**Background**

Makers of saws and log splitters for building sites and farms buy the electrical end of the machine as one unit. They need a machine switch with a CEE plug: mains inlet, on/off switch and emergency stop in one box, wired to the motor. After a power cut the machine must not start by itself. Site sockets differ in phase order, so the user must be able to correct the motor's direction.

**Goals**

- Carry 16 A at 400 V, 50 Hz, and switch three-phase motors up to 4 kW (about 9 A), with at least 3 mm of open gap in each pole.
- Stay on down to 340 V; drop out before 140 V; stay off when power returns.
- Start with a push of 25 N at most.
- Emergency stop by a palm blow of 50 N at most at the centre of its target. It stays stopped until deliberately reset.
- Change the direction with a screwdriver, coupler off and box closed; both settings hold by themselves.

**Constraints**

- 50,000 a year.
- Inlet to EN 60309-2: 16 A, 3P+N+E, 6 h.
- Survive a 1 kA prospective short circuit behind a 16 A fuse.
- Outdoors in rain and sawdust: IP54 with the coupler on.
- Loads: 150 N sideways at the inlet's mouth, 40 N on a pin as the coupler goes on, 100 N on the start and stop controls.
- At most 90 mm wide, 165 mm front to back and 125 mm high, running or stopped, without the cable. The space in front and to the left is free for the hand.
- At most 700 g with cable.
- Two fixing screws from below, 70 mm apart.
- The sheathed cable reaches a motor box 450 mm away, with an M6 earth stud and clamps for 2.5 mm² cores.
- Solid parts that hold live metal insulate and are self-extinguishing.

The maker is a switchgear firm with moulding, press, machining, winding and assembly shops. Its suppliers cover castings, extrusions, folded sheet, electronics, springs, plating and catalogue parts.

## Design

**What sets the sizes**

The inlet is fixed by its standard: a shroud 56.1 mm across and 37 mm deep, with four 5 mm pins and a 7 mm earth pin on a 26.5 mm circle. Everything else has to fit under it and in front of it.

I put the inlet on top, the controls on the front and the cable at the back. Inlet and controls side by side on the front would need 60.5 + 58 = 118.5 mm, against 90 allowed. One above the other, the coupler would stick out beside the emergency stop, in the way of the hand. The box becomes 80 x 88 mm, with its lid seam at 49 mm.

A metal box would need its own earth bond. I choose PC-ABS V0 with 2.5 mm walls, which insulates and can carry the button guides and cable saddle in one moulding.

**Closed by hand, held by a magnet**

A full contactor pulls its own contacts in. To keep 1.15 T across two open 4 mm gaps takes 1.15 x 0.008 / µ0, about 7,300 ampere-turns. Holding a closed armature takes about 115 at the peak (22,000 turns at 3.7 mA). So the hand closes the contacts and a small coil only holds them.

The green button pushes a carrier 4 mm. After 3 mm four copper bridges meet their fixed contacts; the last millimetre loads the bridge springs, and then the armature lands on a U-shaped core. The coil lies across two phases on the motor side of the contacts. When they open, for any reason, it is cut off from the mains, and returning power cannot reach it.

With no winding drop, the flux in the 8.5 x 8.4 mm leg is 400 / (4.44 x 50 x 22,000 x 71.4e-6) = 1.15 T, which electrical steel carries. I estimate a holding force of 30 N at the trough of the cycle, 22 N at 340 V, and release near 250 V. Copper shading rings keep the trough from falling to zero.

Contact force is the hard trade. A 1.5 kA peak should push a pair of tips apart with about 1.1 N, so I want clearly more than that. Each bridge spring gives 3.2 N closed, or 1.6 N a tip. Four of these and two return springs at 3.3 N make 19.4 N under the thumb, before friction. Stiffer springs would be surer in a fault, but too hard to push.

**One stop path for button and blow**

A separate latching mushroom button would need its own way into the switch and would leave green uncovered. Instead a yellow flap with a 37 mm red mushroom covers both buttons and rests on the red one, which is 6.5 mm taller than green.

Red turns a rocker with arms in the ratio 1.25 and tears the armature off the core. The contacts open after about 1.7 mm of red's travel. The shut flap presses red by 4.4 mm, or 3.6 mm with the latch's play taken up. The carrier then has only about 1.5 mm of its 4 mm left, so nothing can start under a latched flap. A sprung slide latches it to a catch on the frame; a 45 mm bar on the slide frees it.

Tearing off takes up to (46 - 19.4) / 1.25 = 21 N, with 46 N as the estimated mean pull. The button spring brings that to about 23 N. Red is 48.5 mm from the hinge and the mushroom's centre 35 mm, so the blow is 23 x 48.5 / 35 = 32 N, before the boot's stiffness and the latch's friction.

**Turning two pins instead of switching them**

A changeover switch for two phases needs four more power contacts. I mount two phase pins in a rotor centred between them, and half a turn exchanges them. Stops limit the turn to 180 degrees. A sprung lock puts two teeth 1.2 mm into the shroud, and a screwdriver pushes it in 1.8 mm to free them. The two moving leads are 100 mm long, the fixed ones 85 mm.

**Keeping water out**

The lid gasket is squeezed from 1.8 to 1.4 mm (22%), the inlet and rotor O-rings from 1.5 to 1.15 mm (23%), and the rim of the silicone boot from 2.0 to 1.6 mm (20%). An EPDM grommet grips the cable. The mated coupler covers the pins.

**Making 50,000 a year**

- Injection moulds pay for the plastic pieces and ask for draft, mostly 0.6 degrees, and even walls. Slides form the housing's button guide and cable entry, the frame's catch and the necks of shroud and bobbin. Inlet and switch pieces are PA6 or PBT, V0, glass-filled where stiffness counts. The latch slide is acetal; it holds nothing live.
- Gasket, grommet and boot are compression moulded.
- Pins are turned from brass bar, cross-tapped M3 as their own terminals, and nickel plated.
- Bridges, fixed contacts, shading rings and laminations are stamped. There are 400,000 fixed contacts a year, so each is one strip part with its 6.3 x 0.8 mm push-on tab. Tips of silver-tin oxide are welded on by their silver backing.
- Screws, grooved pins, O-rings, ferrules, ring terminal and H07RN-F 5G2.5 cable are bought.

**Order of assembly**

Bridges, springs, armature and rocker go into the carrier. Core, wound bobbin, contacts and return springs go into the terminal base. Case and base close round the carrier as one module. Grommet and module enter the housing, then buttons, boot and frame; two 22 mm screws clamp frame, boot, wall and module together. The finished flap is pinned to the frame, and the cable is clamped. Pins, rotor and shroud are built onto the lid. The cable's earth core is 110 mm long inside the box, so the lid can be held off while the leads go on. Four screws close it.

**Check against the brief**

- 16 A, and motor duty of 4 kW at 400 V: temperature rise and contact life to be tested.
- Open gap: met, two breaks of 3 mm in each pole.
- Hold at 340 V, release before 140 V: to be tested; estimated release 250 V. Staying off after a cut: met by the coil's connection.
- Start force 25 N: to be tested; 23.7 N calculated, before the boot's resistance and the magnet's help at the end. Green pushes 13.5 mm beside the carrier's middle and leans it on its guides; at a friction of 0.2 that takes 18% of the push, so the springs need (12.8 + 6.6) / 0.82 = 23.7 N. That leaves 1.3 N for the boot, to be measured, and 1.6 N a tip, to be proved in the fault test. Bridge springs of 4.8 N closed would give 2.4 N a tip, but need 26 / 0.82 = 32 N. The magnet is wound to match: with 19,000 turns it would pull 62 N, and the blow would reach 50 N.
- Emergency stop 50 N: missed as long as vibration can swing the flap away, and the target with it. The force is to be tested; 32 N calculated at the centre. Near the hinge a blow needs much more. It stays latched until the bar is pushed.
- Reversing by screwdriver: to be tested, because of the O-ring's drag; it is fitted with silicone grease. Held at both ends: met by the lock.
- Inlet: drawn to the standard's sizes; gauge test to follow.
- 1 kA fault: to be tested. Tips may still weld, so the switch is checked after a short circuit. A welded pole could start the saw when the fuse is replaced, so the tips are silver-tin oxide, which sticks less in a fault than silver-nickel but runs warmer. The test is passed only if the springs then open every pole.
- IP54: to be tested, and only with the coupler on.
- 150 N at the inlet's mouth: not yet shown for the lid. The neck sees 150 x 49.6 = 7,440 N mm, under 4 MPa even if its thinnest wall, about 1.06 mm, ran all round. In the worst direction, one of the four screws pulls about 118 N on 6.4 mm of thread. That pull bends the lid's ears, which the O-ring groove thins to 2.65 mm; their stress has to be worked out. The machine's screws are loaded most by a push to the left or right, when one of them takes nearly all: 150 x 111.3 / 73.5 = 227 N. Their size and grip in the 16 mm deep pilots are still to be settled.
- 40 N on a pin: not yet shown. Ledges and collars carry it into the carrier and rotor at about 4 MPa, but the bending of the carrier's 2 mm plate beside the rotor's hole must be calculated.
- 100 N on the start and stop controls: met for stop, open for start. The flap lands on the frame and red on its bush, at about 9 MPa; green lands the armature on the core, whose 2 mm cross pin sees 100 / 6.3 = 16 MPa in double shear. But green pushes beside the core, which puts 100 x (13.5 - 4.2) = 930 N mm, or 58 MPa, on the carrier's 6 x 4 mm beam, and less if it bends far enough to rest on the base's floor. The 0.85 mm walls of its towers take the lean, and need a sum of their own.
- Size: met, 81 mm wide, 111.3 mm high and about 148 mm front to back with the flap resting on red. The open flap swings out to the left.
- Mass: met, about 585 g, of which cable and leads are 185 g.
- Fixing, 70 mm: met. Cable: met, 516 mm of sheath beyond the wall, with an M6 ring and ferrules.
- Self-extinguishing: met by V0 grades, all of them insulating plastics.
- Volume: the processes suit 50,000 a year; cycle and assembly times are to be added up, and cost is not worked out.

Three weak spots remain. The hinge stands upright, so only friction keeps the unlatched flap in front of the buttons, and vibration may swing it away. A closing spring on the hinge pin, too weak to press red in, must hold it there, and the flap's knuckle must make room for it. Red resists with about 1.9 N at 48.5 mm from the hinge, so the spring must turn the resting flap with less than 90 N mm, and still stand being opened to 184 degrees. Its wire, its turns and the seats of its ends have to be worked out. The user then has to hold the flap open to start and ease it back, since a flap let go may knock red in and stop the saw. There is no snap action, so a slow thumb closes the contacts slowly; the test of contact life must include such closings. And the catch's window is too low for a padlock once the flap is shut; the buyer must be asked whether he wants one, which takes a taller catch.

**A saw that might not stop**

The model that follows doesn't have the flap's closing spring. That holds up its release: with the flap swung away, a palm blow would miss its target and the saw could run on.

design.py (build123d, millimetres) builds the pieces and their assembly, and ends with product, the parts list, where each made piece names the folder of its shop programs. Its other words: bodies: what moves as one, the first standing still; joins: how the copies of a body hold; joints: a tree, each at 0 in the pose drawn; after: joints that move first; holds_by: the pair that keeps a setting, or hand, or load; stops: copies that meet at the end of a range; loops: pins that close a linkage; followers: pushed along until they touch; springs: their two ends; cables: drawn only; order: each copy with the way it comes from, and how far; show: about six seconds of the product at work; along: threaded on before the wire is fixed; bends: pressed aside as the other moves; part_of: the larger machine; in_place: wound, tied or threaded where it sits; yearly: how many are made in a year; spec: the ratings, loads, sizes and flows of such a product; tools: tool points with their payload; harnesses: wires and cables with their ends, holds and runs, cut to length. Part 1 of 2:

FILE: design.py
"""No-volt-release machine switch, 400 V, with CEE inlet, phase reverser and emergency stop flap."""
from math import atan2, cos, degrees, hypot, radians, sin, tan

from build123d import *


DRAFT = 0.6
PLAY, PRESS = 0.2, 0.1
CUT = Mode.SUBTRACT
PILOT, CLEAR, BOSS = 2.3, 3.2, 5.8  # for 2.9 tapping screws

# Housing and lid
WIDTH, DEPTH, CORNER, WALL = 80, 88, 3.5, 2.5
SEAM, SCREW_SEAT, LEDGE, LID_TOP, DISC_TOP, DISC_UNDER = 49, 51.7, 52.7, 56.4, 58.5, 54.7
DISC_D, RECESS, SCREW_INSET = 63, 11.5, 5
CORNERS = [(i, j) for i in (-1, 1) for j in (-1, 1)]
LID_SCREWS = [(i * (WIDTH / 2 - SCREW_INSET), j * (DEPTH / 2 - SCREW_INSET)) for i, j in CORNERS]
CHANNEL_W, CHANNEL_DEEP, CHANNEL_TOP = 12.5, 7.5, 42
MOUNT_X, MOUNT_Z, MOUNT_PILOT = 35, 25, 3.2  # pilots for the machine's two screws
LID_RIM, LID_LIP, TONGUE_H, GROOVE_H, GASKET_H, COLUMN_R = 4, 1, 1.5, 1.4, 1.8, 4.3
PIP_PITCH = 24  # of the pips that keep the gasket in its groove
ORING_BORE, ORING_CORD, ORING_GROOVE = 49, 1.5, 1.15
CABLE_D = 13.3  # H07RN-F 5G2.5 to EN 50525-2-21; the 11.5 mm size is 5G1.5, too thin to be wired for 16 A
CABLE_Z, GROMMET_HOLE, GROMMET_D = 17, 19, 23
CLAMP_Y, CLAMP_SPAN, CLAMP_T, CLAMP_BORE, TOOTH_Y, TAKE_UP = 35, 26, 3, 11.5, 2.2, 1.5
CLAMP_Z = CABLE_Z + 0.5
CLAMP_SCREWS = [(i * CLAMP_SPAN / 2, CLAMP_Y) for i in (-1, 1)]

# Inlet: EN 60309-2 plug face, 16 A, 3P+N+E, 6 h
SHROUD_D, SHROUD_BORE, SHROUD_DEEP, KEY_W, KEY_H, KEY_L = 56.1, 48.8, 37, 6, 4.9, 11
PIN_CIRCLE, PIN_D, EARTH_D, PIN_L, EARTH_L = 26.5, 5, 7, 36, 36.8
FOOT_D, FOOT_TOP, NECK_D, NECK_BORE, FLANGE_D = 55.5, 61.3, 49.6, 46.6, 60.5
WELL_UNDER, WELL_FLOOR = 72, 74.3
COLLAR_STEP, TAIL_L, EARTH_TAIL = 1.5, 12, 21.5  # the earth's screw lies under the lid, in reach
TAIL_D = PIN_D + COLLAR_STEP
POCKET_MOUTH = TAIL_D - PRESS / 2
WIRE_BORE, WIRE_DEEP, GRUB_D, GRUB_L, GRUB_Z, STRANDS = 3.2, 7, 3, 4, 3, 1.3  # pillar terminal for 2.5 mm2
SLEEVE_WALL, SLEEVE_END, WIRE_ENTRY = 1.4, 57.1, 4.5
PLATE_UNDER, PLATE_TOP, SOCKET_MOUTH, COLLAR_TOP = 63.6, 65.6, 67.2, 70.6
COLLAR_T = COLLAR_TOP - PLATE_TOP
ROTOR_D, ROTOR_FLANGE, ROTOR_FLOOR, ROTOR_TOP, LUG_W = 22.4, 25.2, 65.6, 69.2, 2.4
SOCKET_D, SEAL_BORE, SEAL_W = 25.6, 23, 1.8  # the rotor's O-ring, fitted with silicone grease
LOCK_D, LOCK_W, LOCK_BAR, LOCK_TOP, LOCK_PUSH, LOCK_SLOT = 6, 3.6, 2, 73.2, 1.8, 2


def polar(r, angle):
    return r * cos(radians(angle)), r * sin(radians(angle))


PINS = {net: polar(PIN_CIRCLE / 2, 90 + 72 * k) for k, net in enumerate(["PE", "L1", "L2", "L3", "N"])}
FIXED_PINS = [PINS[net] for net in ("PE", "L1", "N")]
ROTOR_AT = (0, PINS["L2"][1])
ROTOR_PINS = [(PINS[net][0], 0) for net in ("L2", "L3")]
EAR_ANGLES, EAR_SEAT = (-18, 54, 126, 198), 56
INLET_SCREWS = [polar(19, angle) for angle in EAR_ANGLES]

# Front pieces: z points out of the front wall, y up
FRONT_Z = 27.5
FRAME_W, FRAME_H, FRAME_R, FRAME_WALL = 58, 50, 2.5, 1.7
GUIDE_W, GUIDE_H, GUIDE_R, GUIDE_TOP = 53, 42, 7.5, 7.8
WELL_W, WELL_H, WELL_R, STEM, BUSH_D, BUSH_TOP = 22.6, 39, 6, 5, 9.2, 13
FRAME_UNDER, FRAME_STEP, FRAME_FACE, FRAME_RIM = 9.4, 11, 12, 13
FRAME_SCREWS = [(0, -18.5), (0, 18.5)]
BUTTON_X, BUTTON_W, BUTTON_H, BUTTON_R, BUTTON_WALL = 13.5, 20, 31, 2.5, 1.5
BUTTONS = [(-BUTTON_X, 0), (BUTTON_X, 0)]
START_TOP, STOP_KNEE, STOP_TOP, STOP_W, STOP_H = 19.5, 17.5, 26, 15, 18
POCKET_W, POCKET_H, POCKET_R, SKIN, BOOT_RIM, BEAD_W, BEAD_H = 24, 36, 5, 0.8, 2, 1.6, 0.8
STROKE, STOP_STROKE, TANG_W, TANG_T, TANG_L, BARB_W = 4, 5.3, 2.2, 1.1, 1.5, 3
BUTTON_SEAT = BUSH_TOP + STOP_STROKE
HINGE_X, HINGE_Z, HINGE_D, HINGE_L, HINGE_PIN, LUG_T, FLAP_OPEN, FLAP_WIDE = -35, 8, 7, 30, 2, 2.6, 116, 184
CATCH_X, CATCH_T, CATCH_W, CATCH_TOP, CATCH_WINDOW, WINDOW_TOP, NOTCH_TOP = 29.2, 2.4, 26, 38, 17, 27, 33
FLAP_FLOOR, FLAP_EDGE, FLAP_CROWN, RING_H = 23, 24.7, 26.4, 0.6
LOOP_W, LOOP_END, LOOP_BAR, LOOP_Z, LOOP_T = 34, 41, 3.3, 21, 2.4
HEAD_SCREWS, PEG_X, PEG_D = [(0, -12), (0, 12)], 5, 3
PEGS = [(-PEG_X, 0), (PEG_X, 0)]
HEAD_D, HEAD_STEM, HEAD_SKIRT, HEAD_TOP = 37, 30, 35.5, 43  # the mushroom's stem and height
SLIDE_W, SLIDE_TOP, SLIDE_NOSE, TONGUE_TIP, LATCH_TRAVEL, LATCH_PLAY = 10, 29.5, 24, 32.5, 3.7, 1.1
GRIP_W, GRIP_T, GRIP_UNDER, GRIP_TOP = 45, 3, 26.3, 35
POST = PEG_D + 0.4  # the pegs are square where they guide the slide

# Switch module: z points inward from the front wall, y down
CASE_W, CASE_H, CASE_WALL, CASE_JOINT, BASE_FLOOR, BASE_BACK = 58.8, 28, 1.5, 11, 28, 30
CASE_SCREWS = [(-19, -17), (19, 17)]
POLES, CHAMBER_W, MAGNET_ROOM, BREAK_Y = (-23.7, -14.3, 14.3, 23.7), 8.3, 18.1, 8
CARRIER_H, CARRIER_BACK, CARRIER_END, TOWER_W, RUNNER_T, STRAP_W = 6, 15, 23.6, 7.3, 2.4, 3.5
RUNNER_PAD, TOWER_PAD = 0.4, 0.25
RAILS = [(i * (POLES[3] + CHAMBER_W / 2), j * (CARRIER_H / 2 + 0.8)) for i, j in CORNERS]  # guides of the carrier
BRIDGE_Z, BRIDGE_L, BRIDGE_W, BRIDGE_WAIST, BRIDGE_T = 21, 21.4, 5.2, 4, 1.2
TIP_D, TIP_T = 5, 1
TAB_W, TAB_T, TAB_X, TAB_L, FOOT_L, TAB_BOSS = 6.3, 0.8, 3, 15.5, 3, 3.5  # flat push-on tab 6.3 x 0.8
TAB_LEAD, TAB_HOLE, TAB_DETENT, TAB_BEND = 1, 1.7, 4, 1
EYE_D, EYE_Z = 1.2, 5.8  # solder eye, behind the 7.9 that the receptacle covers
RETURN_SPRINGS, RETURN_PEG = [(-7.1, 0), (7.1, 0)], 2
LEG, STACK, STACK_ROOM, LEG_Y, COIL_L = 8.5, 8.4, 8.7, 7.8, 17
ARMATURE_FACE, ARMATURE_T, ARMATURE_L = 22, 7.5, 24.2  # the chamber's walls keep it endwise
POLE_FACE, YOKE = ARMATURE_FACE + STROKE, BASE_BACK + COIL_L + 0.3
CORE_PIN, CORE_PIN_L, CORE_PIN_AT, CHEEK_T = 2, 14, (-LEG_Y - 0.5, YOKE + LEG / 2), 2.2
SHADE_T, SHADE_WEB, SHADE_SPAN, STAKE = 1.5, 1.5, 5.2, 0.4
SHADE_Y, SHADE_Z = LEG_Y - (LEG - SHADE_SPAN) / 2, POLE_FACE + 0.3
BOBBIN_WALL, LEAD_FLANGE, COIL_BUILD, WRAP_T = 1.2, 1.6, 4.6, 0.3
BARREL_W, BARREL_H = STACK + 2 * BOBBIN_WALL, LEG + 2 * BOBBIN_WALL
COIL_PIN, COIL_PIN_HOLE, COIL_PIN_L, COIL_PIN_X, COIL_PIN_AT, PIN_BAR = 1, 1.3, 9, 4.5, (9, -1.6), 3.2
PIVOT_X, PIVOT_Z, PIVOT_D, ROCKER_END = 6, 7, 3, 2.6
LEVERAGE = (BUTTON_X - PIVOT_X) / PIVOT_X
ROCKER_ARM, ROCKER_TILT = hypot(PIVOT_X, STROKE / 2), degrees(atan2(STROKE / 2, PIVOT_X))
STEM_END = PIVOT_Z + LEVERAGE * STROKE / 2 - ROCKER_END / 2 - STOP_STROKE
MODULE_IN = WALL + (SEAM - FRONT_Z) * tan(radians(DRAFT))

# Free end of the motor cable: where each core ends, and its heading from there
FERRULE_L, RING_REACH, BARREL_D, BARREL_END, BARREL_MOUTH = 12, 29, 4, -22, -8
SHEATH_END, SHEATH_WAY = [110, -70, 8], [*polar(1, 226), 0]
CABLE_WAY = [[0, 70, CABLE_Z], [8, 125, 27], [50, 156, 30], [102, 170, 28], [167, 152, 22], [187, 100, 13], [173, 44, 7], [135, -30, 7]]
FREE_ENDS = {"T1": ((30, -133, 13), 28), "T2": ((24, -114, 20), 12), "T3": ((27, -119, 16), 10), "TN": ((23, -116, 11), 12),
             "PE": ((10, -129, 14), 8)}

# Springs: wire, outside, active coils, free length, fitted length
SPRINGS = {"bridge": (0.4, 4, 7, 9, BRIDGE_Z - CARRIER_BACK),  # 1.2 N a tip at first touch, 1.6 N closed
           "return": (0.35, 3, 16, 15.5, BASE_FLOOR - CARRIER_BACK),
           "button": (0.7, 11.2, 7, 24.5, BUTTON_SEAT),
           "latch": (0.35, 3.5, 9, 11.5, 9),
           "lock": (0.4, 3.5, 5, 7, 5.5)}


def block(w, h, r, z0, z1, at=((0, 0),), taper=DRAFT, mode=Mode.ADD, plane=Plane.XY):
    """Rounded rectangles at z0, narrowing by the draft toward z1."""
    with BuildSketch(plane.offset(z0)) as outline:
        with Locations(*at):
            RectangleRounded(w, h, r) if r else Rectangle(w, h)
    draw(outline.sketch, z1 - z0, taper, mode, plane)


def post(d, z0, z1, at=((0, 0),), taper=DRAFT, mode=Mode.ADD, plane=Plane.XY):
    """Circles at z0, narrowing by the draft toward z1."""
    with BuildSketch(plane.offset(z0)) as outline:
        with Locations(*at):
            Circle(d / 2)
    draw(outline.sketch, z1 - z0, taper, mode, plane)


def hole(d, z0, z1, at=((0, 0),), plane=Plane.XY):
    post(d, z0, z1, at, 0, CUT, plane)


def pilot(d, z0, z1, at):
    """A drafted hole from z0, d across at half its depth."""
    post(d + abs(z1 - z0) * tan(radians(DRAFT)), z0, z1, at, mode=CUT)


def draw(sketch, height, taper=DRAFT, mode=Mode.ADD, plane=Plane.XY):
    """A sketch, extruded with draft."""
    way = plane.z_dir * (1 if height > 0 else -1)
    for face in sketch.faces():
        with BuildPart() as prism:
            extrude(face, abs(height), way)
            if taper:
                draft(prism.faces().filter_by(plane, reverse=True), Plane(face.center(), z_dir=way), taper)
        add(prism.part, mode=mode)


def turned(*points, mode=Mode.ADD):
    """A section of (radius, z), revolved."""
    with BuildSketch(Plane.XZ) as section:
        Polygon(*points, align=None)
    revolve(section.sketch, Axis.Z, mode=mode)


def room(inset, z):
    """The housing's outline so far inside, passing within the corner columns."""
    r = COLUMN_R + inset - WALL
    with BuildSketch(Plane.XY.offset(z)) as outline:
        Rectangle(WIDTH - 2 * inset, DEPTH - 2 * inset)
        with GridLocations(WIDTH, DEPTH, 2, 2):
            RectangleRounded(2 * (SCREW_INSET + r), 2 * (SCREW_INSET + r), r, mode=CUT)
    return outline.sketch


def seal_band(outer, inner, z0, z1, mode=Mode.ADD):
    """The gasket or its groove: it lies on the wall and passes inside the screws, which clamp through solid plastic."""
    with BuildSketch(Plane.XY.offset(z0)) as band:
        add(room(outer, 0))
        add(room(inner, 0), mode=CUT)
    extrude(band.sketch, z1 - z0, mode=mode)


FRONT = Plane((0, -DEPTH / 2, FRONT_Z), (1, 0, 0), (0, -1, 0))
MODULE = Plane((0, MODULE_IN - DEPTH / 2, FRONT_Z), (1, 0, 0), (0, 1, 0))
REAR = Plane((0, DEPTH / 2, CABLE_Z), (1, 0, 0), (0, 1, 0))


def make_housing():
    top, foot = WIDTH / 2, WIDTH / 2 - SEAM * tan(radians(DRAFT))
    back = top - CHANNEL_DEEP
    with BuildPart() as housing:
        with BuildSketch(Plane.XZ):
            Polygon((-foot, 0), (foot, 0), (top, SEAM), (-top, SEAM), align=None)
        extrude(amount=DEPTH / 2, both=True)
        fillet(housing.edges().group_by(Axis.Z)[1], CORNER)
        fillet(housing.edges().group_by(Axis.Z)[0], 1)
        draw(room(WALL, SEAM), WALL - SEAM, mode=CUT)
        fillet(housing.edges().filter_by_position(Axis.Z, WALL - 0.1, WALL + 0.1), 1)
        pilot(2.8, SEAM, SEAM - 11, LID_SCREWS)
        post(5, 0, SEAM - 13, LID_SCREWS, mode=CUT)  # columns cored from below
        block(3, 1.8, 0, 0, SEAM - 1, [(i * (foot + 1.2), j * (DEPTH / 2 - 4.5)) for i, j in CORNERS], mode=CUT)  # lines that edge the side panels
        for i in (-1, 1):  # side channels, each with a ribbed mounting boss
            block(9, CHANNEL_W + 2 * WALL, 1, 1, CHANNEL_TOP + WALL, [(i * (back + 2.3), 0)])
            block(2 * CHANNEL_DEEP, CHANNEL_W, 1, 0, CHANNEL_TOP, [(i * top, 0)], mode=CUT)
            post(7.4, CHANNEL_TOP, MOUNT_Z, [(i * MOUNT_X, 0)])
            block(7.4, 1.5, 0.5, CHANNEL_TOP, MOUNT_Z, [(i * (MOUNT_X + 1), j * 2.3) for j in (-1, 1)])
            pilot(MOUNT_PILOT, MOUNT_Z, CHANNEL_TOP - 1, [(i * MOUNT_X, 0)])
        # button guide, on which the boot seals
        block(GUIDE_W, GUIDE_H, GUIDE_R, 0, GUIDE_TOP, plane=FRONT)
        block(WELL_W, WELL_H, WELL_R, GUIDE_TOP, 0, BUTTONS, mode=CUT, plane=FRONT)
        block(1.6, 31, 0.5, GUIDE_TOP, 0, mode=CUT, plane=FRONT)
        post(BUSH_D, 0, BUSH_TOP, BUTTONS, plane=FRONT)  # long bushes keep the stems straight
        block(STEM + 0.5, STEM + 0.5, 1.5, BUSH_TOP, -2 * WALL, BUTTONS, mode=CUT, plane=FRONT)
        hole(CLEAR, -2 * WALL, GUIDE_TOP, FRAME_SCREWS, FRONT)
        # cable entry, saddle and clamp bosses
        hole(GROMMET_HOLE, -2 * WALL, 0, plane=REAR)
        block(CLAMP_SPAN, 2, 0, WALL, CLAMP_Z - TAKE_UP, [(0, CLAMP_Y)])
        post(BOSS + 0.6, WALL, CLAMP_Z - TAKE_UP, CLAMP_SCREWS)
        hole(CLAMP_BORE, CLAMP_Y - DEPTH / 2 - 2, 0, plane=REAR)
        pilot(PILOT, CLAMP_Z - TAKE_UP, WALL + 1, CLAMP_SCREWS)
    return housing.part


def make_lid():
    with BuildPart() as lid:
        block(WIDTH, DEPTH, CORNER, SEAM, LEDGE)
        shrink = 2 * (LEDGE - SEAM) * tan(radians(DRAFT))
        with BuildSketch(Plane.XY.offset(LEDGE), mode=Mode.PRIVATE) as crown:  # recessed at the corners for the screws
            Rectangle(WIDTH - shrink, DEPTH - shrink)
            with GridLocations(WIDTH, DEPTH, 2, 2):
                RectangleRounded(2 * RECESS, 2 * RECESS, 4, mode=CUT)
            fillet([v for v in crown.vertices() if abs(v.X) > WIDTH / 2 - 1 or abs(v.Y) > DEPTH / 2 - 1], 2.5)
        draw(crown.sketch, LID_TOP - LEDGE, 3)
        fillet(lid.edges().group_by(Axis.Z)[-1], 1.8)
        post(DISC_D, LID_TOP, DISC_TOP, taper=3)
        fillet(lid.edges().group_by(Axis.Z)[-1], 0.6)
        with BuildSketch(Plane.XY.offset(SEAM)):
            Rectangle(WIDTH - 2 * LID_RIM, DEPTH - 2 * LID_RIM)
            with GridLocations(WIDTH, DEPTH, 2, 2):
                RectangleRounded(2 * (RECESS + WALL), 2 * (RECESS + WALL), 4 + WALL, mode=CUT)
        extrude(amount=LID_TOP - WALL - SEAM, taper=1, mode=CUT)
        post(DISC_D - 2 * WALL, LID_TOP - WALL, DISC_UNDER, mode=CUT)
        with BuildSketch(Plane.XY.offset(DISC_UNDER)) as opening:  # for the leads, with four screw ears
            Circle(NECK_BORE / 2 - 1)
            with Locations(*[polar(NECK_BORE / 2, angle) for angle in EAR_ANGLES]):
                Circle(8.5, mode=CUT)
            with Locations(*INLET_SCREWS):
                Circle(CLEAR / 2)
        draw(opening.sketch, DISC_TOP - DISC_UNDER, mode=CUT)
        hole(BOSS + PLAY, DISC_UNDER, EAR_SEAT, INLET_SCREWS)  # sunk heads let the screws reach deep into the shroud
        with BuildSketch(Plane.XY.offset(DISC_TOP)) as groove:  # for the O-ring
            Circle(ORING_BORE / 2 + 2)
            Circle(ORING_BORE / 2 - 0.1, mode=CUT)
        extrude(groove.sketch, -ORING_GROOVE, mode=CUT)
        seal_band(LID_LIP, WALL + PLAY, SEAM, SEAM + GROOVE_H, CUT)
        with BuildSketch(Plane.XY.offset(SEAM)) as tongue:  # locates the lid, broken for the switch's upper boss
            add(room(WALL + PLAY, 0))
            add(room(LID_RIM, 0), mode=CUT)
            Rectangle(2 * BOSS, DEPTH, mode=CUT)
        extrude(tongue.sketch, -TONGUE_H)
        hole(3.7, SEAM, LEDGE, LID_SCREWS)
        hole(7.2, SCREW_SEAT, LEDGE, LID_SCREWS)
    return lid.part


def make_lid_gasket():
    middle = (LID_LIP + WALL + PLAY) / 2
    pips = [at for i in (-1, 1) for k in (-1, 0, 1)
            for at in ((i * (WIDTH / 2 - middle), k * PIP_PITCH), (k * PIP_PITCH, i * (DEPTH / 2 - middle)))]
    with BuildPart() as gasket:
        seal_band(middle - 0.55, middle + 0.55, 0, GASKET_H)
        fillet(gasket.edges().group_by(Axis.Z)[0], 0.4)
        post(2, GASKET_H / 3, GASKET_H, pips, 0)
    return gasket.part


def make_grommet():
    bore, neck, rim = CABLE_D / 2 - 0.3, GROMMET_HOLE / 2 + 0.25, GROMMET_D / 2
    wall = WALL + (SEAM - CABLE_Z) * tan(radians(DRAFT))
    with BuildPart() as grommet:
        turned((bore, -wall - 2), (neck, -wall - 2), (rim - 0.8, -wall - 0.6), (rim - 0.8, -wall), (neck, -wall), (neck, 0),
               (rim, 0), (rim, 2), (neck, 3), (bore + 1.2, 14), (bore, 14))
    return grommet.part


def clamp_throat():
    """The cable's room in the clamp, with a tooth on each side of the saddle."""
    r, tip = CABLE_D / 2, CLAMP_BORE / 2
    side = [(r, TOOTH_Y - 0.9), (tip, TOOTH_Y - 0.3), (tip, TOOTH_Y + 0.3), (r, TOOTH_Y + 0.9), (r, CLAMP_SPAN), (0, CLAMP_SPAN)]
    with BuildPart(mode=Mode.PRIVATE) as throat:
        turned(*side, *[(x, -z) for x, z in reversed(side)])
    return Plane.XZ * throat.part


def make_cable_clamp():
    """It bears on the sheath and stands clear of its bosses, so that the screws can take up."""
    with BuildPart() as clamp:
        with BuildSketch(Plane.XZ):
            Circle(CABLE_D / 2 + CLAMP_T)
            Rectangle(CLAMP_SPAN + 7, 2 * (CLAMP_Z - CABLE_Z + CLAMP_T))
        extrude(amount=4, both=True)
        block(CLAMP_SPAN + 6.6, 6.6, 3, CLAMP_Z - CABLE_Z, CABLE_D, taper=1, mode=Mode.INTERSECT)
        add(clamp_throat(), mode=CUT)
        hole(CLEAR, 0, CABLE_D, [(x, 0) for x, _ in CLAMP_SCREWS])
    return clamp.part


def make_shroud():
    top, r = WELL_FLOOR + SHROUD_DEEP, SHROUD_D / 2
    mouth = SHROUD_BORE / 2 + SHROUD_DEEP * tan(radians(DRAFT))
    with BuildPart() as shroud:
        with BuildSketch(Plane.XZ) as section:
            Polygon((0, WELL_UNDER), (NECK_BORE / 2, WELL_UNDER), (NECK_BORE / 2 + 0.15, DISC_TOP), (FOOT_D / 2, DISC_TOP),
                    (FOOT_D / 2, FOOT_TOP), (NECK_D / 2, FOOT_TOP + 0.4), (NECK_D / 2, WELL_UNDER - 0.4), (FLANGE_D / 2, WELL_UNDER),
                    (FLANGE_D / 2, WELL_FLOOR - 0.2), (r, WELL_FLOOR), (r, top), (mouth, top), (SHROUD_BORE / 2, WELL_FLOOR),
                    (0, WELL_FLOOR), align=None)
            fillet([v for v in section.vertices() if v.X > r + 1 or v.Y > top - 1 or abs(v.Y - FOOT_TOP) < 0.1], 0.6)
        revolve(axis=Axis.Z)
        with BuildSketch(Plane.YZ):  # key, and the lug behind which the coupler's lid hooks
            with Locations((r + KEY_H / 2 - 0.5, top - KEY_L / 2)):
                Rectangle(KEY_H + 1, KEY_L)
            with Locations((r + 4, (WELL_UNDER + WELL_FLOOR) / 2 - 0.3)):
                RectangleRounded(8, 2.9, 0.8)
        extrude(amount=KEY_W / 2, both=True, taper=1)
        for i in (-1, 1):
            block(KEY_H - 1.6, KEY_L - 3, 0.5, i * KEY_W / 2, i, [(r + KEY_H / 2 - 0.7, top - KEY_L / 2)], mode=CUT, plane=Plane.YZ)
        post(BOSS + 0.4, WELL_UNDER, PLATE_TOP, INLET_SCREWS)
        hole(PILOT, PLATE_TOP, WELL_UNDER + 0.5, INLET_SCREWS)
        for d, at in ((EARTH_D, FIXED_PINS[:1]), (PIN_D, FIXED_PINS[1:])):
            post(d + COLLAR_STEP + 2 * SLEEVE_WALL, WELL_UNDER, SOCKET_MOUTH, at)
            hole(d + COLLAR_STEP - PRESS, SOCKET_MOUTH, COLLAR_TOP, at)  # seals on the pin's collar
            hole(d + PLAY, COLLAR_TOP, WELL_FLOOR, at)
        with BuildSketch(Plane.XY.offset(WELL_UNDER)) as socket:  # the rotor's O-ring runs in it; its front runs into the neck
            with Locations(ROTOR_AT):
                Circle(SOCKET_D / 2 + 1.2)
                Rectangle(SOCKET_D - 3, SOCKET_D, align=(Align.CENTER, Align.MAX))
            Circle(NECK_D / 2 - 0.5, mode=Mode.INTERSECT)
        draw(socket.sketch, SOCKET_MOUTH - WELL_UNDER)
        hole(SOCKET_D, SOCKET_MOUTH, WELL_UNDER, [ROTOR_AT])
        post(SOCKET_D + 0.5, DISC_TOP, SOCKET_MOUTH, [ROTOR_AT], mode=CUT)
        post(SOCKET_D + 0.3, SOCKET_MOUTH, SOCKET_MOUTH + 1, [ROTOR_AT], 20, CUT)
        hole(ROTOR_D + 2 * PLAY, WELL_UNDER, WELL_FLOOR, [ROTOR_AT])
        with BuildSketch(Plane.XY.offset(WELL_UNDER)) as seats:  # of the lock's teeth
            with Locations(ROTOR_AT):
                Circle(SOCKET_D / 2)
                Rectangle(LOCK_W + 2 * PLAY, SOCKET_D + 1, mode=Mode.INTERSECT)
        extrude(seats.sketch, LOCK_TOP + 0.1 - WELL_UNDER, mode=CUT)
    return shroud.part


def outward(x):
    return 1 if x > 0 else -1


def terminal_pockets(top, window, at):
    """Each pin stands on a ledge, which takes the coupler's push; its wire enters from below, its screw by a window."""
    post(POCKET_MOUTH, top, COLLAR_TOP - TAIL_L, at, mode=CUT)  # tight throughout; the window lets its narrow end spring
    hole(WIRE_ENTRY, SLEEVE_END, top, at)
    block(TAIL_D, GRUB_D + 0.5, 0, SLEEVE_END, window, [(x + outward(x) * TAIL_D / 2, y) for x, y in at], mode=CUT)


def make_pin_carrier():
    with BuildPart() as carrier:
        post(NECK_BORE - PLAY, PLATE_TOP, PLATE_UNDER)
        post(TAIL_D + 2 * SLEEVE_WALL, PLATE_UNDER, SLEEVE_END, FIXED_PINS[1:])
        post(BOSS + 0.4, PLATE_UNDER, DISC_TOP, INLET_SCREWS)
        stops = [(i * (ROTOR_FLANGE / 2 + 1.5), ROTOR_AT[1] - LUG_W) for i in (-1, 1)]
        block(LUG_W, LUG_W, 0, PLATE_TOP, SOCKET_MOUTH - PLAY, stops, 0)
        terminal_pockets(PLATE_TOP, PLATE_UNDER, FIXED_PINS[1:])
        hole(TAIL_D - PRESS, PLATE_UNDER, PLATE_TOP, FIXED_PINS[:1])
        hole(CLEAR, DISC_TOP, PLATE_TOP, INLET_SCREWS)
        hole(ROTOR_D + 3 * PLAY, PLATE_UNDER, PLATE_TOP, [ROTOR_AT])
    return carrier.part


def make_rotor():
    sleeve, gland = TAIL_D + 2 * SLEEVE_WALL, ROTOR_TOP - SEAL_W
    with BuildPart() as rotor:
        post(sleeve, PLATE_TOP, SLEEVE_END, ROTOR_PINS)
        post(sleeve, PLATE_TOP, ROTOR_FLOOR - SLEEVE_WALL)
        post(ROTOR_D + PLAY, PLATE_TOP, SLEEVE_END, mode=Mode.INTERSECT)
        post(ROTOR_FLANGE, PLATE_TOP, gland)
        post(SOCKET_D - 2 * ORING_GROOVE, gland, ROTOR_TOP)  # seat of the O-ring, which the cap keeps on
        block(3.4, LUG_W, 0, PLATE_TOP, SOCKET_MOUTH - PLAY, [(ROTOR_FLANGE / 2 + 0.3, 0)], 0)  # stop lug
        block(10, 4, 1.8, PLATE_TOP, gland, [(0, j * (sleeve / 2 + 2.4)) for j in (-1, 1)], mode=CUT)
        post(LOCK_D + 2 * PLAY, ROTOR_TOP, ROTOR_FLOOR, mode=CUT)  # the lock's pocket is blind, so no water passes
        post(2.4, ROTOR_FLOOR, ROTOR_FLOOR + 2)  # spring peg
        terminal_pockets(ROTOR_TOP, PLATE_TOP, ROTOR_PINS)
    return rotor.part


def make_rotor_cap():
    with BuildPart() as cap:
        post(ROTOR_FLANGE, ROTOR_TOP, WELL_UNDER - PLAY)
        post(ROTOR_D, WELL_UNDER - PLAY, WELL_FLOOR)
        block(LOCK_W + 2 * PLAY, ROTOR_FLANGE + 1, 0, ROTOR_TOP, LOCK_TOP, mode=CUT)
        post(3.8, ROTOR_TOP, WELL_FLOOR - SLEEVE_WALL, [(i * 4.8, j * 6.3) for i, j in CORNERS], mode=CUT)
        hole(LOCK_D + 0.3, ROTOR_TOP, WELL_FLOOR)
        hole(TAIL_D - PRESS, ROTOR_TOP, COLLAR_TOP, ROTOR_PINS)  # grips the collars, and clears the contact faces
        hole(PIN_D + PLAY, COLLAR_TOP, WELL_FLOOR, ROTOR_PINS)
    return cap.part


def make_rotor_lock():
    foot = ROTOR_FLOOR + LOCK_PUSH
    with BuildPart() as lock:
        post(LOCK_D, LOCK_TOP - LOCK_BAR, WELL_FLOOR)
        post(LOCK_D, LOCK_TOP - LOCK_BAR, foot)
        block(LOCK_W, ROTOR_FLANGE - PLAY, 0.3, LOCK_TOP - LOCK_BAR, LOCK_TOP)  # its ends are the two teeth
        post(4, foot, ROTOR_FLOOR + SPRINGS["lock"][4], mode=CUT)
        block(1.2, LOCK_D + 1, 0, WELL_FLOOR, WELL_FLOOR - LOCK_SLOT, mode=CUT)  # screwdriver slot
    return lock.part


def make_pin(d=PIN_D, length=PIN_L, tail=TAIL_L):
    """z = 0 is the top of the collar; the tail is a pillar terminal, with its screw along x."""
    floor = WIRE_DEEP - tail
    with BuildPart() as pin:
        post(d, 0, WELL_FLOOR - COLLAR_TOP + length, taper=0)
        fillet(pin.edges().sort_by(Axis.Z)[-1], 0.3 * d)
        post(d + COLLAR_STEP, 0, -COLLAR_T, taper=0)
        chamfer(pin.edges().filter_by_position(Axis.Z, -0.1, 0.1).sort_by(SortBy.RADIUS)[-1], 0.2)
        post(TAIL_D, -COLLAR_T, -tail, taper=0)
        chamfer(pin.edges().sort_by(Axis.Z)[0], 0.2)
        turned((0, -tail), (WIRE_BORE / 2, -tail), (WIRE_BORE / 2, floor), (0, floor + 0.3 * WIRE_BORE), mode=CUT)
        hole(GRUB_D, 0, TAIL_D, [(0, GRUB_Z - tail)], Plane.YZ)
    return pin.part


def make_earth_pin():
    return make_pin(EARTH_D, EARTH_L, EARTH_TAIL)


def catch_window():
    """The opening between the legs of the catch, and the notch that takes the latch."""
    half = CATCH_WINDOW / 2
    side = [(half, 0), (half, WINDOW_TOP), (3.6, WINDOW_TOP), (3.5, NOTCH_TOP - 2.5), (2.8, NOTCH_TOP)]
    with BuildSketch(Plane.YZ.offset(FRAME_W / 2 - 1)) as window:
        Polygon(*side, *[(-y, z) for y, z in reversed(side)], align=None)
        fillet([v for v in window.vertices() if v.Y > WINDOW_TOP + 1], 1.2)
    return window.sketch


def make_frame():
    inside_w, inside_h = FRAME_W - 2 * FRAME_WALL, FRAME_H - 2 * FRAME_WALL
    with BuildPart() as frame:
        block(CATCH_T, CATCH_W, 0, 0, CATCH_TOP, [(CATCH_X + CATCH_T / 2, 0)])
        fillet(frame.edges().group_by(Axis.Z)[-1].filter_by(Axis.X), 5)
        block(CATCH_T, CATCH_W, 0, 0, FRAME_STEP - 1, [(CATCH_X + 0.2, 0)])
        extrude(catch_window(), 5, mode=CUT)
        block(FRAME_W, FRAME_H, FRAME_R, 0, FRAME_STEP)
        block(inside_w - 0.8, inside_h - 0.6, 1.2, FRAME_STEP, FRAME_RIM, taper=8)  # rim that enters the flap
        block(inside_w - 3, inside_h - 3, 0.6, FRAME_RIM, FRAME_FACE, mode=CUT)
        block(inside_w, inside_h, 1, 0, FRAME_UNDER, mode=CUT)
        block(1.2, CATCH_W, 0, 0, FRAME_UNDER, [(inside_w / 2, 0)], mode=CUT)  # keeps the wall even behind the catch
        block(POCKET_W + PLAY, POCKET_H + PLAY, POCKET_R, FRAME_UNDER, FRAME_RIM, BUTTONS, 0, CUT)
        hole(CLEAR, FRAME_UNDER, FRAME_FACE, FRAME_SCREWS)
        reach = HINGE_D / 2 - HINGE_X - FRAME_W / 2 + 1
        middle = 1 - (FRAME_W + reach) / 2
        with BuildPart() as lugs:
            block(reach, LUG_T, 0, 0, FRAME_STEP - 0.1, [(middle, j * (HINGE_L - LUG_T) / 2) for j in (-1, 1)])
            fillet(lugs.edges().group_by(Axis.Z)[-1].group_by(Axis.X)[0], 3)
        block(reach - 0.4, HINGE_L - LUG_T, 0, 0, FRAME_WALL, [(middle, 0)])
        hole(HINGE_PIN - PRESS, -HINGE_L, HINGE_L, [(HINGE_X, HINGE_Z)], Plane.XZ)
    return frame.part


def stop_cap(w, h, r, top_w, top_h, top, at=(0, 0), mode=Mode.ADD):
    """The tapering nose of the stop button and of its pocket."""
    with BuildSketch(Plane.XY.offset(STOP_KNEE)) as knee:
        with Locations(at):
            RectangleRounded(w, h, r)
    with BuildSketch(Plane.XY.offset(top)) as face:
        with Locations(at):
            RectangleRounded(top_w, top_h, r / 2)
    loft([knee.sketch, face.sketch], ruled=True, mode=mode)


def make_boot():
    shoulders = list(zip(BUTTONS, (START_TOP, STOP_KNEE)))
    with BuildPart() as boot:
        block(GUIDE_W, GUIDE_H + 1, GUIDE_R, GUIDE_TOP, GUIDE_TOP + BOOT_RIM, taper=0)  # rim, squeezed a fifth under the frame
        for at, top in shoulders:  # each pocket ends in a rolled bead
            with BuildPart() as pocket:
                block(POCKET_W, POCKET_H, POCKET_R, GUIDE_TOP, top + SKIN + BEAD_H, [at], 0)
                block(POCKET_W - 2 * BEAD_W, POCKET_H - 2 * BEAD_W, POCKET_R - BEAD_W, top + SKIN, STOP_TOP, [at], 0, CUT)
                fillet(pocket.edges().group_by(Axis.Z)[-1], 0.7)
        for over, mode in ((SKIN, Mode.ADD), (0, CUT)):
            stop_cap(BUTTON_W + 2 * over, BUTTON_H + 2.6 * over, BUTTON_R + over, STOP_W + 0.8 + 1.2 * over, STOP_H + 0.8 + over,
                     STOP_TOP + over, BUTTONS[1], mode)
        for at, top in shoulders:
            block(POCKET_W - 2 * SKIN, POCKET_H - 2 * SKIN, POCKET_R - SKIN, GUIDE_TOP, top, [at], 0, CUT)
        hole(2.7, GUIDE_TOP, GUIDE_TOP + BOOT_RIM, FRAME_SCREWS)
    return boot.part


def cross(span, z0, z1):
    block(span, 1.7, 0, z0, z1)
    block(1.7, span, 0, z0, z1)


def button_foot(shoulder, roof):
    """Flange, hollow and cross-shaped stem."""
    flange = GUIDE_TOP - BUTTON_WALL
    block(WELL_W - 0.8, WELL_H - 0.8, WELL_R, flange, GUIDE_TOP)
    block(BUTTON_W - 2 * BUTTON_WALL, BUTTON_H - 2 * BUTTON_WALL, 1.2, flange, shoulder, mode=CUT)
    cross(STEM + PLAY, roof, -MODULE_IN - STEM_END)


def make_start_button():
    with BuildPart() as button:
        block(BUTTON_W, BUTTON_H, BUTTON_R, GUIDE_TOP - BUTTON_WALL, START_TOP)
        fillet(button.edges().group_by(Axis.Z)[-1], 1)
        button_foot(START_TOP - BUTTON_WALL, START_TOP - BUTTON_WALL)
        end = -MODULE_IN - STEM_END  # barbed to the carrier, so that it stays in while the motor runs
        side = [(TANG_W / 2, end), (TANG_W / 2, end - TANG_L), (BARB_W / 2, end - TANG_L - 0.3), (0.8, end - TANG_L - 2.3)]
        with BuildSketch(Plane.XZ):
            Polygon(*side, *[(-x, z) for x, z in reversed(side)], align=None)
        extrude(amount=TANG_T / 2, both=True)
    return button.part


def make_stop_button():
    flange = GUIDE_TOP - BUTTON_WALL
    lean, roof, end = (STOP_KNEE - flange) * tan(radians(DRAFT)), STOP_TOP - BUTTON_WALL, -MODULE_IN - STEM_END
    with BuildPart() as button:
        block(BUTTON_W, BUTTON_H, BUTTON_R, flange, STOP_KNEE)
        stop_cap(BUTTON_W - 2 * lean, BUTTON_H - 2 * lean, BUTTON_R - lean, STOP_W, STOP_H, STOP_TOP)
        fillet(button.edges().group_by(Axis.Z)[-1], 0.8)
        wall = 2 * (BUTTON_WALL + lean)
        stop_cap(BUTTON_W - wall, BUTTON_H - wall, 1.2 - lean, STOP_W - 2.4, STOP_H - 1.8, roof, mode=CUT)
        button_foot(STOP_KNEE, roof)
        cross(SPRINGS["button"][1] + PLAY, roof, BUTTON_SEAT)  # seats the spring, and ends the stroke on the bush
        block(2, 2, 0, end, end + 1, [(-2, 0), (2, 0)], 0, CUT)  # clears the rocker's arm
    return button.part


def crowned(w, h, r, edge, crown, mode):
    """The flap's outside or inside: a tray that bulges along its length."""
    with BuildPart() as tray:
        with BuildSketch(Plane.XZ):
            with BuildLine():
                ThreePointArc((-FRAME_W / 2, edge), (0, crown), (FRAME_W / 2, edge))
                Polyline((FRAME_W / 2, edge), (FRAME_W, 0), (-FRAME_W, 0), (-FRAME_W / 2, edge))
            make_face()
        extrude(amount=FRAME_H, both=True)
        block(w, h, r, FRAME_STEP, crown + 1, mode=Mode.INTERSECT)
        fillet(tray.faces().sort_by(Axis.Z)[-1].edges(), r / 2)
    add(tray.part, mode=mode)


def make_flap():
    inside_w, knuckle = FRAME_W - 2 * FRAME_WALL, HINGE_L / 2 - LUG_T - 0.3
    with BuildPart() as flap:
        crowned(FRAME_W, FRAME_H, FRAME_R, FLAP_EDGE, FLAP_CROWN, Mode.ADD)
        with BuildSketch(Plane.XY.offset(LOOP_Z)):  # loop that passes over the catch
            with Locations((LOOP_END - 10, 0)):
                RectangleRounded(20, LOOP_W, 4)
                RectangleRounded(20 - 2 * LOOP_BAR, LOOP_W - 2 * LOOP_BAR, 0.6, mode=CUT)
        extrude(amount=LOOP_T)
        with BuildSketch(Plane.XZ):  # hinge leaf
            root, cheek = 1 - FRAME_W / 2, HINGE_X + HINGE_D / 2
            Polygon((HINGE_X - 1, HINGE_Z + 3.2), (cheek, HINGE_Z), (cheek + 0.2, FRAME_STEP + 0.5), (root, FRAME_STEP + 0.5),
                    (root, FRAME_STEP + 3), align=None)
            with Locations((HINGE_X, HINGE_Z)):
                Circle(HINGE_D / 2)
                Circle(HINGE_PIN / 2 + PLAY, mode=CUT)
        extrude(amount=knuckle, both=True)
        block(HINGE_D, 14, 0, HINGE_Z - HINGE_D / 2, HINGE_Z - 2.4, [(HINGE_X, 0)], 1, CUT)
        crowned(inside_w, FRAME_H - 2 * FRAME_WALL, 1, FLAP_FLOOR, FLAP_CROWN - FRAME_WALL, CUT)
        block(inside_w + 0.4, SLIDE_W + 4, 0, FLAP_FLOOR, FLAP_EDGE, taper=0)  # back of the slide's channel
        post(HEAD_STEM + 1, FLAP_EDGE + 0.2, FLAP_CROWN + 0.1, taper=0)  # seat of the mushroom
        post(6, FLAP_EDGE - 0.2, FLAP_CROWN, HEAD_SCREWS, 0)
        block(FRAME_W, SLIDE_W + 2 * PLAY, 0, FLAP_EDGE, FLAP_CROWN + 1, taper=0, mode=CUT)
        post(7.4, FLAP_FLOOR, FLAP_FLOOR - RING_H, BUTTONS, 10)  # ring bosses; one presses the stop button
        hole(3.6, FLAP_FLOOR - RING_H, FLAP_FLOOR, BUTTONS)
        hole(PEG_D + PLAY, FLAP_FLOOR, FLAP_EDGE, PEGS)
        hole(CLEAR, FLAP_FLOOR, FLAP_CROWN + 1, HEAD_SCREWS)
    return flap.part


def dome(inset, foot, mode):
    """The mushroom's cap, so far inside its skin."""
    r, brim, top = HEAD_D / 2 - inset, HEAD_SKIRT + 4 - 0.7 * inset, HEAD_TOP - inset
    with BuildSketch(Plane.XZ) as section:
        with BuildLine():
            Polyline((0, top), (0, foot), (r, foot), (r - 0.1, brim))
            TangentArc((0, top), (r - 0.1, brim), tangent=(1, 0))
        make_face()
        fillet(section.vertices().sort_by_distance((r, brim))[0], 2.5 - inset)
    revolve(section.sketch, Axis.Z, mode=mode)


def make_mushroom():
    seat, stem, wall = FLAP_CROWN + 0.1, HEAD_STEM / 2, 1.8
    with BuildPart() as head:
        turned((stem - 1.5, seat), (stem - 0.3, seat), (stem, HEAD_TOP), (stem - 1.8, HEAD_TOP))
        post(BOSS + 0.6, HEAD_TOP, seat, HEAD_SCREWS)
        block(HEAD_STEM - 2, 1.4, 0, HEAD_TOP, SLIDE_TOP + PLAY)  # rib that keeps slide and spring down
        block(POST + 0.3, POST + 0.3, 0, HEAD_TOP, FLAP_EDGE, PEGS)
        post(PEG_D, FLAP_EDGE, FLAP_FLOOR, PEGS)
        dome(wall / 2, 0, Mode.INTERSECT)
        with BuildPart():
            dome(0, HEAD_SKIRT, Mode.ADD)
            dome(wall, HEAD_SKIRT, CUT)
        block(6, SLIDE_W + 2 * PLAY, 0, seat, SLIDE_TOP + PLAY, [(stem - 1, 0)], 0, CUT)
        pilot(PILOT, seat, seat + 12.5, HEAD_SCREWS)
    return head.part


def make_latch_slide():
    tail, nose = -PEG_X - POST / 2, SLIDE_NOSE
    slot, window = POST + LATCH_TRAVEL, POST + SPRINGS["latch"][4] + PLAY
    with BuildPart() as slide:
        block(nose - tail + 1.6, SLIDE_W, 1, FLAP_EDGE, SLIDE_TOP, [((nose + tail - 1.6) / 2, 0)])
        block(GRIP_T, GRIP_W, 1, GRIP_UNDER, GRIP_TOP, [(nose - GRIP_T / 2, 0)])  # a thumb reaches it on either side of the catch
        block(2.4, SLIDE_W - 4.4, 0.5, FLAP_EDGE, SLIDE_TOP - 2, [(nose - GRIP_T - 1.4, 0)], mode=CUT)
        with BuildSketch(Plane.XZ):  # tongue with its ramp
            top = NOTCH_TOP - LATCH_PLAY
            Polygon((nose - 1, FLAP_EDGE), (TONGUE_TIP - LATCH_TRAVEL, FLAP_EDGE), (TONGUE_TIP, top - 0.6), (TONGUE_TIP, top), (nose - 1, top), align=None)
        extrude(amount=2, both=True)
        block(slot, POST + 0.5, 0, SLIDE_TOP, FLAP_EDGE, [(tail + slot / 2, 0)], mode=CUT)
        block(window, POST + 0.5, 0, SLIDE_TOP, FLAP_EDGE, [(PEG_X - POST / 2 - PLAY + window / 2, 0)], mode=CUT)
    return slide.part


def make_switch_case():
    with BuildPart() as case:
        block(CASE_W, CASE_H, 1.5, CASE_JOINT, -1)
        post(BOSS, CASE_JOINT, -1, FRAME_SCREWS + CASE_SCREWS)
        block(2.4, 6, 0, CASE_JOINT, -1, [(x, 0.85 * y) for x, y in FRAME_SCREWS + CASE_SCREWS])  # ribs that tie the bosses
        block(CASE_W - 2 * CASE_WALL, CASE_H - 2 * CASE_WALL, 0.5, CASE_JOINT, CASE_WALL, mode=CUT)
        block(2.4, 1.3, 0, CASE_WALL, CASE_JOINT, RAILS)
        between = [(i * (POLES[2] + POLES[3]) / 2, 0) for i in (-1, 1)]
        block(1.2, CASE_H - CASE_WALL, 0, CASE_WALL, CASE_JOINT - PLAY, between)  # carry on the walls between the poles
        block(PIVOT_D + 0.3, CASE_H + 1, 0, CASE_JOINT, PIVOT_Z - PIVOT_D / 2 - 0.1, [(PIVOT_X, 0)], mode=CUT)  # rocker bearings
        hole(STEM + 1.2, -1, CASE_WALL, BUTTONS)
        pilot(PILOT, -1, CASE_JOINT - 2, FRAME_SCREWS)
        pilot(PILOT, CASE_JOINT, 2, CASE_SCREWS)
        split(bisect_by=Plane.XY.rotated((DRAFT, 0, 0)))  # lies flat on the drafted wall
    return case.part


TABS = [(x + outward(x) * (TAB_X + TAB_T / 2), y) for y in (-BREAK_Y, BREAK_Y) for x in POLES]


def make_terminal_base():
    room = CASE_H - 2 * CASE_WALL
    with BuildPart() as base:
        block(CASE_W, CASE_H, 1.5, CASE_JOINT, BASE_BACK)
        block(BOSS + 0.6, BOSS + 2, 2, CASE_JOINT, CASE_JOINT + 2, CASE_SCREWS)
        block(PIVOT_D, CASE_WALL, 0, CASE_JOINT, PIVOT_Z + PIVOT_D / 2 + 0.1, [(PIVOT_X, j * (room + CASE_WALL) / 2) for j in (-1, 1)])
        block(MAGNET_ROOM, room, 0.5, CASE_JOINT, BASE_FLOOR, mode=CUT)
        block(CHAMBER_W, room, 0.5, CASE_JOINT, BASE_FLOOR, [(x, 0) for x in POLES], mode=CUT)  # an arc chamber for each pole
        block(2 * POLES[3], CARRIER_H + 2 * PLAY, 0, CASE_JOINT, CARRIER_BACK + STROKE + 0.3, mode=CUT)  # its floor takes a hard push
        block(2.4, 1.3, 0, BASE_FLOOR, CASE_JOINT, RAILS)
        post(RETURN_PEG, BASE_FLOOR, BASE_FLOOR - 6, RETURN_SPRINGS)
        block(3, TAB_W + 2.4, 0.5, BASE_BACK, BASE_FLOOR + TAB_BOSS, TABS)
        block(TAB_T, TAB_W, 0, BASE_FLOOR, BASE_FLOOR + TAB_BOSS, TABS, 0, CUT)
        bends = [(x - outward(x) * TAB_BEND / 2, y) for x, y in TABS]
        block(TAB_BEND + TAB_T, TAB_W, 0, BASE_FLOOR, BASE_FLOOR + TAB_BEND, bends, 0, CUT)
        block(STACK_ROOM, LEG + PLAY, 0, BASE_FLOOR, BASE_BACK, [(0, -LEG_Y), (0, LEG_Y)], 0, CUT)
        cheeks = [(i * (STACK_ROOM + CHEEK_T) / 2, CORE_PIN_AT[0]) for i in (-1, 1)]
        block(CHEEK_T, LEG + 1, 0, BASE_BACK, YOKE + LEG - PLAY, cheeks)  # the yoke is pinned between them
        hole(CORE_PIN, -CORE_PIN_L, CORE_PIN_L, [CORE_PIN_AT], Plane.YZ)  # ISO 8740 hole: only the pin's ridges bite
        hole(CLEAR, CASE_JOINT, CASE_JOINT + 2, CASE_SCREWS)
    return base.part

def make_contact_carrier():
    up = (Align.CENTER, Align.MIN)
    jaw = PIVOT_Z - STROKE / 2 - ROCKER_END / 2 - 0.1
    with BuildPart() as carrier:
        with BuildSketch(Plane.XZ):
            with Locations((0, CASE_JOINT)):
                Rectangle(2 * POLES[3], CARRIER_BACK - CASE_JOINT, align=up)
                Rectangle(STACK_ROOM + 2, ARMATURE_FACE - CASE_JOINT, align=up)
            with Locations((0, ARMATURE_FACE - ARMATURE_T - PLAY)):  # the armature floats, and so lies flat on the poles
                Rectangle(STACK_ROOM, ARMATURE_T + PLAY, align=up, mode=CUT)
            with Locations(*[(i * (POLES[3] + (TOWER_W - RUNNER_T) / 2), CASE_WALL) for i in (-1, 1)]):  # runners keep it square
                Rectangle(RUNNER_T, CASE_JOINT - CASE_WALL, align=up)
            with Locations(*[(x, CASE_JOINT) for x in POLES]):  # a window for each bridge, narrow at its waist
                Rectangle(TOWER_W, CARRIER_END - CASE_JOINT, align=up)
            # The start button's push leans the carrier on two pads, square, so the poles close together; the play is all opposite them
            with Locations((POLES[0] - TOWER_W / 2, CASE_WALL)):
                Rectangle(2 * RUNNER_PAD, 2, align=up)
            with Locations((POLES[0] + TOWER_W / 2, CARRIER_END - 2)):
                Rectangle(2 * TOWER_PAD, 2, align=up)
            with Locations(*[(x, CARRIER_BACK) for x in POLES]):
                Rectangle(BRIDGE_W + 2 * PLAY, 3.7, align=up, mode=CUT)
                Rectangle(BRIDGE_WAIST + 2 * PLAY, BRIDGE_Z + BRIDGE_T - CARRIER_BACK, align=up, mode=CUT)
            with Locations((-BUTTON_X, STEM_END)):  # jaws that snap over the start button's barb
                Rectangle(BARB_W + 2.3, CASE_JOINT - STEM_END, align=up)
                Rectangle(TANG_W + 0.1, TANG_L, align=up, mode=CUT)
            with Locations((-BUTTON_X, STEM_END + TANG_L)):
                Rectangle(BARB_W + 0.1, CASE_JOINT - STEM_END - TANG_L, align=up, mode=CUT)
            with Locations((-2.1, jaw - 2)):  # fork for the rocker
                Rectangle(6.6, CASE_JOINT - jaw + 2, align=up)
            with Locations((0, jaw)):
                Rectangle(3.8, ROCKER_END + PLAY, align=up, mode=CUT)
            with Locations((-1.4, CASE_JOINT - 2.4)):
                Rectangle(2, 2.4, align=up, mode=CUT)
        extrude(amount=CARRIER_H / 2, both=True)
        block(STACK_ROOM + 2, STRAP_W, 0, ARMATURE_FACE, CARRIER_END, taper=0)  # strap over the armature, between the shading rings
        post(2.5, CARRIER_BACK, CARRIER_BACK + 1, [(x, 0) for x in POLES], 10)  # spring pegs
        post(RETURN_PEG, CARRIER_BACK, CARRIER_BACK + 1, RETURN_SPRINGS, 10)
    return carrier.part


def make_stop_rocker():
    long_arm = LEVERAGE * ROCKER_ARM  # under the stop button
    with BuildPart() as rocker:
        with BuildSketch(Plane.XZ):
            Polygon((-ROCKER_ARM, -0.7), (0, -1.6), (long_arm, -0.7), (long_arm, 0.7), (0, 1.6), (-ROCKER_ARM, 0.7), align=None)
            with Locations((-ROCKER_ARM, 0), (long_arm, 0)):
                Circle(ROCKER_END / 2)
        extrude(amount=CARRIER_H / 2 + 1, both=True)
        Cylinder(PIVOT_D / 2 + 1.2, CASE_H - 2 * CASE_WALL - 0.6, rotation=(90, 0, 0))
        Cylinder(PIVOT_D / 2, CASE_H, rotation=(90, 0, 0))
    return rocker.part


def make_bridge():
    with BuildPart() as bridge:
        with BuildSketch() as blank:
            Rectangle(BRIDGE_W, BRIDGE_L)
            with GridLocations(BRIDGE_W, 0, 2, 1):
                Rectangle(BRIDGE_W - BRIDGE_WAIST, CARRIER_H + 0.6, mode=CUT)
            fillet([v for v in blank.vertices() if abs(v.Y) > BREAK_Y], 1)
        extrude(amount=BRIDGE_T)
    return bridge.part


def make_fixed_contact(staked=True):
    """The foot lies on z = 0 from below; the tab stands along +z."""
    with BuildPart() as contact:
        with BuildSketch(Plane.XZ) as section:
            Polygon((-FOOT_L, -TAB_T), (TAB_X + TAB_T, -TAB_T), (TAB_X + TAB_T, TAB_L), (TAB_X, TAB_L), (TAB_X, 0), (-FOOT_L, 0), align=None)
            fillet(section.vertices().sort_by_distance((TAB_X, 0))[0], TAB_BEND)
            fillet(section.vertices().sort_by_distance((TAB_X + TAB_T, -TAB_T))[0], TAB_BEND + TAB_T)
        extrude(amount=TAB_W / 2, both=True)
        chamfer(contact.edges().group_by(Axis.Z)[-1].filter_by(Axis.X), TAB_LEAD)
        hole(TAB_HOLE, TAB_X, TAB_X + TAB_T, [(0, TAB_L - TAB_DETENT)], Plane.YZ)
        hole(EYE_D, TAB_X, TAB_X + TAB_T, [(0, EYE_Z)], Plane.YZ)
        if staked:  # a lug, pushed out behind the base, takes the thrust of the receptacle
            block(3.6, 1, 0, TAB_X - STAKE, TAB_X, [(0, TAB_BOSS + 0.5)], 0, plane=Plane.YZ)
            block(3.6, 1, 0, TAB_X + TAB_T - STAKE, TAB_X + TAB_T, [(0, TAB_BOSS + 0.5)], 0, CUT, Plane.YZ)
    return contact.part


def make_contact_tip():
    """Silver-tin oxide on a silver backing, which is relieved so that the weld lies on the flat of the fixed contact."""
    with BuildPart() as tip:
        turned((0, 0), (TAB_X - TAB_BEND, 0), (TIP_D / 2, 0.2), (TIP_D / 2, TIP_T), (0, TIP_T))
        fillet(tip.edges().sort_by(Axis.Z)[-1], 0.4)
    return tip.part


def make_magnet_core():
    """At the trough of the cycle its ground poles hold 30 N, and 22 N at 340 V, against 19.4 N of springs; they let go near 250 V."""
    with BuildPart() as core:
        block(STACK, 2 * LEG_Y + LEG, 0, YOKE, YOKE + LEG, taper=0)
        block(STACK, LEG, 0, POLE_FACE, YOKE, [(0, -LEG_Y), (0, LEG_Y)], 0)
        for j in (-1, 1):  # slots of the shading rings, undercut for the stake
            side = SHADE_Y + SHADE_SPAN / 2
            block(STACK, SHADE_WEB + 0.1, 0, POLE_FACE, SHADE_Z + SHADE_T, [(0, j * (side + (SHADE_WEB + 0.1) / 2))], 0, CUT)
            block(STACK, 2 * STAKE, 0, SHADE_Z + 0.5, SHADE_Z + SHADE_T, [(0, j * side)], 0, CUT)
        hole(CORE_PIN, -STACK, STACK, [CORE_PIN_AT], Plane.YZ)
    return core.part


def make_armature():
    """Its non-magnetic plating is the residual gap; a wider one would spoil the shading."""
    with BuildPart() as armature:
        block(STACK, ARMATURE_L, 0, -ARMATURE_T, 0, taper=0)
    return armature.part
